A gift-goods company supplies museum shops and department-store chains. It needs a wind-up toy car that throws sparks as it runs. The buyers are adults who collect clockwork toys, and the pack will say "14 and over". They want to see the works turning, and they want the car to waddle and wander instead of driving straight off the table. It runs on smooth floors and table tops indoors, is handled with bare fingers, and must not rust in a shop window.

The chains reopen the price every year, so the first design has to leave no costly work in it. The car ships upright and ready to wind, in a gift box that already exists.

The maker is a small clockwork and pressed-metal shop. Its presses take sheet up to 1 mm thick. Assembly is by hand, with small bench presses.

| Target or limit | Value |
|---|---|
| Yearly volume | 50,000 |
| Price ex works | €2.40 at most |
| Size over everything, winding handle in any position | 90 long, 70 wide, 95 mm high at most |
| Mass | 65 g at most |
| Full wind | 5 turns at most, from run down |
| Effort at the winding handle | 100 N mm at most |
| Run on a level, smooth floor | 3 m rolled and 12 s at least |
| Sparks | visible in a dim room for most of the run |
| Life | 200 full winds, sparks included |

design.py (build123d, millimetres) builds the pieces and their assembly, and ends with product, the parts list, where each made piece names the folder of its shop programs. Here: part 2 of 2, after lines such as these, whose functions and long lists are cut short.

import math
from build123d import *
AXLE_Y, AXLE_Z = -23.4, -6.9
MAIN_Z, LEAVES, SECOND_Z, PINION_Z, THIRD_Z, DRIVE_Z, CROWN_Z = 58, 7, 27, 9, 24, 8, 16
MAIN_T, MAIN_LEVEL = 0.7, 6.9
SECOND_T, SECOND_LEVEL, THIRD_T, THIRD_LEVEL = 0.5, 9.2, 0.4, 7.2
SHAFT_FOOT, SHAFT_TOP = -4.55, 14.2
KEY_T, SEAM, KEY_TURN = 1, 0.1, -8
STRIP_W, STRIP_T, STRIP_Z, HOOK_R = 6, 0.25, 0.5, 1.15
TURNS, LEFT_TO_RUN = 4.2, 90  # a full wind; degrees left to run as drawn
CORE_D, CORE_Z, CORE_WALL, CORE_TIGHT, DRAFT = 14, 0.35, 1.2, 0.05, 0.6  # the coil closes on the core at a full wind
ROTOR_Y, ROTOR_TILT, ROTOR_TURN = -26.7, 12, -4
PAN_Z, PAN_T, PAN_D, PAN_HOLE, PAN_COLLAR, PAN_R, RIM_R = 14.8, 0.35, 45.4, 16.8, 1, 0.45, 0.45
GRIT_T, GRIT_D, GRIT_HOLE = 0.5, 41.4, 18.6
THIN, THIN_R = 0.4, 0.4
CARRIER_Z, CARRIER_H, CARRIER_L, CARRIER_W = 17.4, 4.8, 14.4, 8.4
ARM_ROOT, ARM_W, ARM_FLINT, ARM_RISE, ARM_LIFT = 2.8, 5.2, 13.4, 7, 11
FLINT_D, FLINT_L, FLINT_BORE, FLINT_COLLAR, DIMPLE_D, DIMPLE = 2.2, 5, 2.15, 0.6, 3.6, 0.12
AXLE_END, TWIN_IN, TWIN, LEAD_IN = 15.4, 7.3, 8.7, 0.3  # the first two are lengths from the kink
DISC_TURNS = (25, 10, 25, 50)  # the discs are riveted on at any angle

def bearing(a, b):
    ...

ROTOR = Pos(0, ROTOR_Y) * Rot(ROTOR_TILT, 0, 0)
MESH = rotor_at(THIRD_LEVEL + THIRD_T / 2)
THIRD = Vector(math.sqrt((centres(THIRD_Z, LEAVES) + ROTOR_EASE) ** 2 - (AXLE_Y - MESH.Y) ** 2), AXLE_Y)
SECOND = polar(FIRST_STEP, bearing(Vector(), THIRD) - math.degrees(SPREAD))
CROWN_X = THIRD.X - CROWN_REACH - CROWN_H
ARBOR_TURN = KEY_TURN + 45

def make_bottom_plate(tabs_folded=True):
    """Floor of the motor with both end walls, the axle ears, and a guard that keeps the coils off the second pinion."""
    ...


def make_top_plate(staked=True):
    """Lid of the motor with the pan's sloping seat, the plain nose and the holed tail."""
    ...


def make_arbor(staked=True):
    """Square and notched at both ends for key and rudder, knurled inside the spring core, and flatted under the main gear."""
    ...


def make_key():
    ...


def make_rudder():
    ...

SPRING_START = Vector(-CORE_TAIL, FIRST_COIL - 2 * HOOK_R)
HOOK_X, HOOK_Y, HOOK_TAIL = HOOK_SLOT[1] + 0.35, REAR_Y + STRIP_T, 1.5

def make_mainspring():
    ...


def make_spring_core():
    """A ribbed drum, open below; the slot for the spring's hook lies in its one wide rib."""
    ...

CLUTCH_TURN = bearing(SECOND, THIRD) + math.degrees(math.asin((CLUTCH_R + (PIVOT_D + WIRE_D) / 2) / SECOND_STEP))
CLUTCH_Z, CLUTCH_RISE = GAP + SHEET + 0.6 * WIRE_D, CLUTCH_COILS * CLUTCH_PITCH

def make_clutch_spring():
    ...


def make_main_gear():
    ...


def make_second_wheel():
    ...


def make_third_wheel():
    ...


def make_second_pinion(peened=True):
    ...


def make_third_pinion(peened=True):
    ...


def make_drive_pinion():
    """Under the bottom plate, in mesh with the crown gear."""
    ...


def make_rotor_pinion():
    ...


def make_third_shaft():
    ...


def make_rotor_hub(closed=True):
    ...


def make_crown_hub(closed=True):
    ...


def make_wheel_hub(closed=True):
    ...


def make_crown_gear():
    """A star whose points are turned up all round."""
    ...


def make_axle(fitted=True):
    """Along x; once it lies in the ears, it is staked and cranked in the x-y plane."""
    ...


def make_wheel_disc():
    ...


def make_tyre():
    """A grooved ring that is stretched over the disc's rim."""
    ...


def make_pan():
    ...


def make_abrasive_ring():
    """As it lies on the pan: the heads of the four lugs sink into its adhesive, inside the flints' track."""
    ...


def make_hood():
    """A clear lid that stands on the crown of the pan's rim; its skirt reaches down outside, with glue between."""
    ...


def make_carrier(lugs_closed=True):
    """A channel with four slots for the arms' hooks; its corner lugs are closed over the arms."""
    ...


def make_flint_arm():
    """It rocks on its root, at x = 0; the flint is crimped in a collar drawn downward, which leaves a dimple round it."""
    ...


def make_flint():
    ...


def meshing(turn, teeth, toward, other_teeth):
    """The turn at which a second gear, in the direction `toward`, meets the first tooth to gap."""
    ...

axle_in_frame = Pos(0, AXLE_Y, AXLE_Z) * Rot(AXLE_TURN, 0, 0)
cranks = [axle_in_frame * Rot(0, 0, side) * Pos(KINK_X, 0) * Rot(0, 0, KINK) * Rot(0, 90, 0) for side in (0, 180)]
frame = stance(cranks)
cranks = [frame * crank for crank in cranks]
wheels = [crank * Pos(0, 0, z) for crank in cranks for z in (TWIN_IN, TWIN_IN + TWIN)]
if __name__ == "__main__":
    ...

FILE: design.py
    second_turn = meshing(ARBOR_TURN, MAIN_Z, bearing(Vector(), SECOND), LEAVES)
    third_turn = meshing(second_turn, SECOND_Z, bearing(SECOND, THIRD), PINION_Z)
    rotor_turn = meshing(third_turn, THIRD_Z, bearing(THIRD, MESH), LEAVES)
    arbor, key = frame * Rot(0, 0, ARBOR_TURN), frame * Rot(0, 0, KEY_TURN)
    second, third = frame * Pos(SECOND) * Rot(0, 0, second_turn), frame * Pos(THIRD) * Rot(0, 0, third_turn)
    rotor, clutch = frame * ROTOR, frame * Pos(THIRD.X, THIRD.Y, CLUTCH_Z) * Rot(0, 0, CLUTCH_TURN)
    crown = frame * Pos(CROWN_X, AXLE_Y, AXLE_Z) * Rot(0, 90, 0)
    arms = [rotor * Rot(0, 0, ROTOR_TURN + side) * Pos(ARM_ROOT, 0, CARRIER_Z + THIN) * Rot(0, -ARM_RISE, 0) for side in (0, 180)]
    rise = math.radians(ARM_RISE)
    flint_tip = (PAN_Z + PAN_T + GRIT_T - CARRIER_Z - THIN - (ARM_FLINT - FLINT_D / 2) * math.sin(rise)) / math.cos(rise)
    arm, flint, hub, disc, tyre = make_flint_arm(), make_flint(), make_wheel_hub(), make_wheel_disc(), make_tyre()

    assembly = Compound(children=[
        frame * make_bottom_plate(),  # Bottom plate-1
        frame * make_top_plate(),  # Top plate-1
        rotor * Pos(0, 0, PAN_Z) * make_pan(),  # Pan-1
        rotor * Pos(0, 0, PAN_Z + PAN_T) * make_abrasive_ring(),  # Abrasive ring-1
        rotor * Pos(0, 0, PAN_Z) * make_hood(),  # Hood-1
        frame * Pos(0, 0, STRIP_Z) * make_mainspring(),  # Mainspring-1
        clutch * make_clutch_spring(),  # Clutch spring-1
        arbor * make_arbor(),  # Arbor-1
        frame * Pos(0, 0, CORE_Z) * make_spring_core(),  # Spring core-1
        arbor * Pos(0, 0, MAIN_LEVEL) * make_main_gear(),  # Main gear-1
        key * make_key(),  # Key-1
        key * Rot(180, 0, 0) * make_rudder(),  # Rudder-1
        second * make_second_pinion(),  # Second pinion-1
        second * Pos(0, 0, SECOND_LEVEL) * make_second_wheel(),  # Second wheel-1
        third * make_third_shaft(),  # Third shaft-1
        third * Pos(0, 0, THIRD_LEVEL) * make_third_wheel(),  # Third wheel-1
        third * Pos(0, 0, THIRD_LEVEL) * make_third_pinion(),  # Third pinion-1
        frame * Pos(THIRD.X, THIRD.Y, SHAFT_FOOT) * make_drive_pinion(),  # Drive pinion-1
        rotor * Rot(0, 0, rotor_turn) * make_rotor_pinion(),  # Rotor pinion-1
        rotor * make_rotor_hub(),  # Rotor hub-1
        rotor * Rot(0, 0, ROTOR_TURN) * Pos(0, 0, CARRIER_Z) * make_carrier(),  # Carrier-1
        *[place * arm for place in arms],  # Flint arm
        *[place * Pos(ARM_FLINT, 0, flint_tip) * flint for place in arms],  # Flint
        frame * axle_in_frame * make_axle(),  # Axle-1
        crown * make_crown_hub(),  # Crown hub-1
        crown * Rot(0, 0, 180 / CROWN_Z) * make_crown_gear(),  # Crown gear-1
        *[crank * Pos(0, 0, TWIN_IN + TWIN / 2) * hub for crank in cranks],  # Wheel hub
        *[place * Rot(0, 0, turn) * disc for place, turn in zip(wheels, DISC_TURNS)],  # Wheel disc
        *[place * tyre for place in wheels],  # Tyre
    ])

    def spot(place, *at):
        return list((place * Pos(*at or (0, 0, 0))).position)

    def way(place, *along):
        return list((place * Pos(*along or (0, 0, 1))).position - place.position)

    def made(name, material, finish, **more):
        return name, {"folder": name.lower().replace(" ", "_"), "material": material, "finish": finish, **more}

    def wheel_steps(side):
        inner, outer, out = 2 * side + 1, 2 * side + 2, way(cranks[side])
        tyred = [{"group": f"tyred disc {k}", "steps": [{"put": [f"Wheel disc-{k}"]}, {"put": [f"Tyre-{k}"], "from": out, "travel": 4}]} for k in (inner, outer)]
        return [*tyred,
                {"group": f"wheel {side + 1}", "steps": [{"put": [f"@tyred disc {inner}"]}, {"put": [f"Wheel hub-{side + 1}"], "from": out, "travel": 6},
                                                         {"put": [f"@tyred disc {outer}"], "from": out, "travel": 6}]},
                {"put": [f"@wheel {side + 1}"], "from": out, "travel": 15}]

    up, down, lean, across = way(frame), way(frame, 0, 0, -1), way(rotor), way(frame, 1, 0, 0)
    stainless, zinc = "stainless steel 304", "galvanised steel DX51D"

    product = {
        "name": "Sparklz wind-up sparking car",
        "yearly": 50000,
        "pieces": dict([
            made("Bottom plate", stainless, "nickel", set=True),
            made("Top plate", stainless, "nickel", set=True),
            made("Pan", zinc, "zinc steel"),
            ("Abrasive ring", {"bought": "self-adhesive silicon carbide sanding disc P150, 41.4 x 18.6", "material": "silicon carbide paper", "finish": "#4a4a55 card", "grams": 0.45}),
            made("Hood", "polycarbonate", "clear plastic"),
            made("Mainspring", "stainless spring steel 301", "stainless steel", flexible=True),
            made("Clutch spring", "stainless spring steel 301", "stainless steel", flexible=True),
            made("Spring core", "ABS", "grey plastic"),
            made("Arbor", "cold-heading steel C10C", "nickel", set=True),
            made("Main gear", zinc, "zinc steel"),
            made("Key", stainless, "nickel", set=True),
            made("Rudder", stainless, "nickel", set=True),
            made("Second pinion", "brass C260", "brass", set=True),
            made("Second wheel", zinc, "zinc steel"),
            made("Third shaft", "cold-heading steel C10C", "nickel"),
            made("Third wheel", zinc, "zinc steel"),
            made("Third pinion", "brass C260", "brass", set=True),
            made("Drive pinion", "brass C360", "brass"),
            made("Rotor pinion", "brass C360", "brass"),
            made("Rotor hub", "brass C260", "brass", set=True),
            made("Carrier", zinc, "zinc steel", set=True),
            made("Flint arm", zinc, "zinc steel"),
            ("Flint", {"bought": "lighter flint 2.2 x 5, soft ferrocerium, red lacquer", "material": "ferrocerium", "finish": "#a82843 paint", "grams": 0.12}),
            made("Axle", "cold-heading steel C10C", "nickel", set=True),
            made("Crown hub", "brass C260", "brass", set=True),
            made("Crown gear", zinc, "zinc steel"),
            made("Wheel hub", "brass C260", "nickel", set=True),
            made("Wheel disc", stainless, "nickel"),
            made("Tyre", "TPE", "black rubber"),
        ]),
        "bodies": {
            "frame": ["Bottom plate-1", "Top plate-1", "Pan-1", "Abrasive ring-1", "Hood-1", "Mainspring-1", "Clutch spring-1"],
            "key": ["Arbor-1", "Spring core-1", "Main gear-1", "Key-1", "Rudder-1"],
            "second": ["Second pinion-1", "Second wheel-1"],
            "third": ["Third shaft-1", "Third wheel-1", "Third pinion-1", "Drive pinion-1"],
            "rotor": ["Rotor pinion-1", "Rotor hub-1", "Carrier-1"],
            "arm 1": ["Flint arm-1", "Flint-1"],
            "arm 2": ["Flint arm-2", "Flint-2"],
            "axle": ["Axle-1", "Crown hub-1", "Crown gear-1", "Wheel hub-1", "Wheel hub-2",
                     *[f"{name}-{k}" for name in ("Wheel disc", "Tyre") for k in range(1, 5)]],
        },
        "joins": [
            ["Bottom plate-1", "Top plate-1", "stake"],  # four tabs folded over
            ["Abrasive ring-1", "Pan-1", "glue"],
            ["Hood-1", "Pan-1", "glue"],
            ["Top plate-1", "Pan-1", "stake"],
            ["Arbor-1", "Main gear-1", "stake"], ["Spring core-1", "Arbor-1", "press"], ["Key-1", "Arbor-1", "crimp"], ["Rudder-1", "Arbor-1", "crimp"],
            ["Second pinion-1", "Second wheel-1", "stake"], ["Third pinion-1", "Third wheel-1", "stake"],
            ["Third pinion-1", "Third shaft-1", "press"], ["Drive pinion-1", "Third shaft-1", "press"],
            ["Rotor hub-1", "Rotor pinion-1", "press"], ["Rotor hub-1", "Carrier-1", "stake"],
            ["Crown hub-1", "Axle-1", "press"], ["Crown hub-1", "Crown gear-1", "stake"],
            *[[f"Flint-{k}", f"Flint arm-{k}", "crimp"] for k in (1, 2)],
            *[[f"Wheel hub-{k}", "Axle-1", "press"] for k in (1, 2)],
            *[[f"Wheel hub-{(k + 1) // 2}", f"Wheel disc-{k}", "stake"] for k in range(1, 5)],
            *[[f"Tyre-{k}", f"Wheel disc-{k}", "press"] for k in range(1, 5)],
        ],
        # All pivots run oiled in punched holes, as in any toy motor.
        "joints": [
            # Its range ends where the coil closes on the core, and where the spring no longer overcomes the drag.
            {"name": "key", "type": "hinge", "on": "frame", "moves": "key", "at": spot(frame), "axis": up, "range": [LEFT_TO_RUN - 360 * TURNS, LEFT_TO_RUN]},
            # In winding the second shaft also tips about its foot, its top pivot running along the slot, and ratchets over the main gear
            {"name": "second", "type": "hinge", "on": "frame", "moves": "second", "at": spot(second), "axis": up},
            {"name": "third", "type": "hinge", "on": "frame", "moves": "third", "at": spot(third), "axis": up},
            {"name": "rotor", "type": "hinge", "on": "frame", "moves": "rotor", "at": spot(rotor), "axis": lean},
            {"name": "axle", "type": "hinge", "on": "frame", "moves": "axle", "at": spot(frame * axle_in_frame), "axis": across},
            *[{"name": f"arm {k}", "type": "hinge", "on": "rotor", "moves": f"arm {k}", "at": spot(place), "axis": way(place, 0, -1, 0), "range": [0, ARM_LIFT], "slack": True}
              for k, place in enumerate(arms, 1)],
        ],
        "stops": [{"joint": f"arm {k}", "at": at, "between": pair} for k in (1, 2)
                  for at, pair in ((0, [f"Flint-{k}", "Abrasive ring-1"]), (ARM_LIFT, [f"Flint arm-{k}", "Carrier-1"]))],
        # One turn of the key gives 12.4 turns of the wheels and 85 of the rotor. With all play taken up, each spur mesh keeps a contact ratio of 1.05 or more.
        # The first couple holds only in running: in winding the train stands still
        "couples": [
            {"follows": "second", "drive": "key", "ratio": -MAIN_Z / LEAVES, "between": ["Second pinion-1", "Main gear-1"]},
            {"follows": "third", "drive": "second", "ratio": -SECOND_Z / PINION_Z, "between": ["Third pinion-1", "Second wheel-1"]},
            {"follows": "rotor", "drive": "third", "ratio": -THIRD_Z / LEAVES, "between": ["Rotor pinion-1", "Third wheel-1"]},
            {"follows": "axle", "drive": "third", "ratio": DRIVE_Z / CROWN_Z, "between": ["Crown gear-1", "Drive pinion-1"]},
        ],
        # The mainspring is the only motor: 14.6 N mm a turn, 77 fully wound and 16 run down. Spinning presses the flints on the ring,
        # which holds them to about 4 m/s; the car runs about 3.5 m in 15 s.
        "springs": [{"copy": "Mainspring-1", "from": ["frame", spot(frame, HOOK_X + HOOK_TAIL, HOOK_Y - 2 * HOOK_R, STRIP_Z + STRIP_W / 2)],
                     "to": ["key", spot(frame, SPRING_START.X, SPRING_START.Y, STRIP_Z + STRIP_W / 2)]}],
        "bends": [["Clutch spring-1", "Second pinion-1"]],  # the top pivot turns against the leg, which presses with 0.09 N, six times the shaft's weight
        "rolls": {"along": [0, -1, 0], "wheels": [["axle", f"Tyre-{k}"] for k in range(1, 5)], "driven_by": "axle", "wobbles": True},
        "order": [
            {"group": "motor", "steps": [{"put": ["Arbor-1"]}, {"put": ["Main gear-1"], "from": up, "travel": 25},
                                         {"put": ["Spring core-1"], "from": down, "travel": 20}, {"put": ["Mainspring-1"], "from": down, "travel": 20}]},
            {"group": "second", "steps": [{"put": ["Second pinion-1"]}, {"put": ["Second wheel-1"], "from": up, "travel": 5}]},
            {"group": "third", "steps": [{"put": ["Third pinion-1"]}, {"put": ["Third wheel-1"], "from": down, "travel": 3}, {"put": ["Third shaft-1"], "from": down, "travel": 8}]},
            # The bottom plate lies in a nest, whose comb slides in from the side and holds the four shafts in line. The spring comes wound in a
            # wire keeper, so that it pushes on nothing; comb and keeper are drawn out sideways once the tabs are folded.
            {"put": ["Bottom plate-1"]},
            {"put": ["@motor"], "from": up, "travel": 30},
            {"put": ["Rotor pinion-1"], "from": lean, "travel": 20},
            {"put": ["@third"], "from": up, "travel": 25},
            {"put": ["@second"], "from": up, "travel": 20},
            {"put": ["Top plate-1"], "from": up, "travel": 25},  # it finds the arbor, then the tabs, then the pointed pivots, all in sight
            {"put": ["Drive pinion-1"], "from": down, "travel": 15},  # against an anvil on the shaft's top end
            {"put": ["Clutch spring-1"], "from": up, "travel": 8},
            {"put": ["Pan-1"], "from": lean, "travel": 10},
            {"group": "crown", "steps": [{"put": ["Crown hub-1"]}, {"put": ["Crown gear-1"], "from": across, "travel": 4}]},
            {"put": ["@crown"], "path": [way(frame, -2, 0, 0), way(frame, 0, 0, -15)]},
            {"put": ["Axle-1"], "from": across, "travel": 45},  # a fork backs the crown hub
            # The wheels are pressed on end to end while the axle is still straight; it is then clamped between the ears and cranked.
            *wheel_steps(0), *wheel_steps(1),
            {"put": ["Abrasive ring-1"], "from": lean, "travel": 10},
            *[{"group": f"arm {k}", "steps": [{"put": [f"Flint arm-{k}"]}, {"put": [f"Flint-{k}"], "from": way(place), "travel": 6}]} for k, place in enumerate(arms, 1)],
            {"group": "spark head", "steps": [
                {"put": ["Rotor hub-1"]}, {"put": ["Carrier-1"], "from": lean, "travel": 4},
                *[{"put": [f"@arm {k}"], "turn": {"at": spot(place), "axis": way(place, 0, -1, 0), "angle": 90 - ARM_RISE}, "from": lean, "travel": 8} for k, place in enumerate(arms, 1)]]},
            {"put": ["@spark head"], "from": lean, "travel": 10},
            {"put": ["Hood-1"], "from": lean, "travel": 12},  # before the key, whose rings will overhang it
            {"put": ["Key-1"], "from": up, "travel": 18},
            {"put": ["Rudder-1"], "from": down, "travel": 12},
        ],
        "show": [{"move": {"key": 75}, "seconds": 5, "steady": True},
                 {"move": {"arm 1": ARM_LIFT, "arm 2": ARM_LIFT}, "seconds": 0.5}, {"move": {"arm 1": 0, "arm 2": 0}, "seconds": 0.5}],
        "spec": {"size": [79, 60, None], "grams": 62,
                 "work": [{"drive": "key", "by": "spring", "out": "axle", "travel": 18500, "newtons": 0.7, "rated": 77}]},
    }
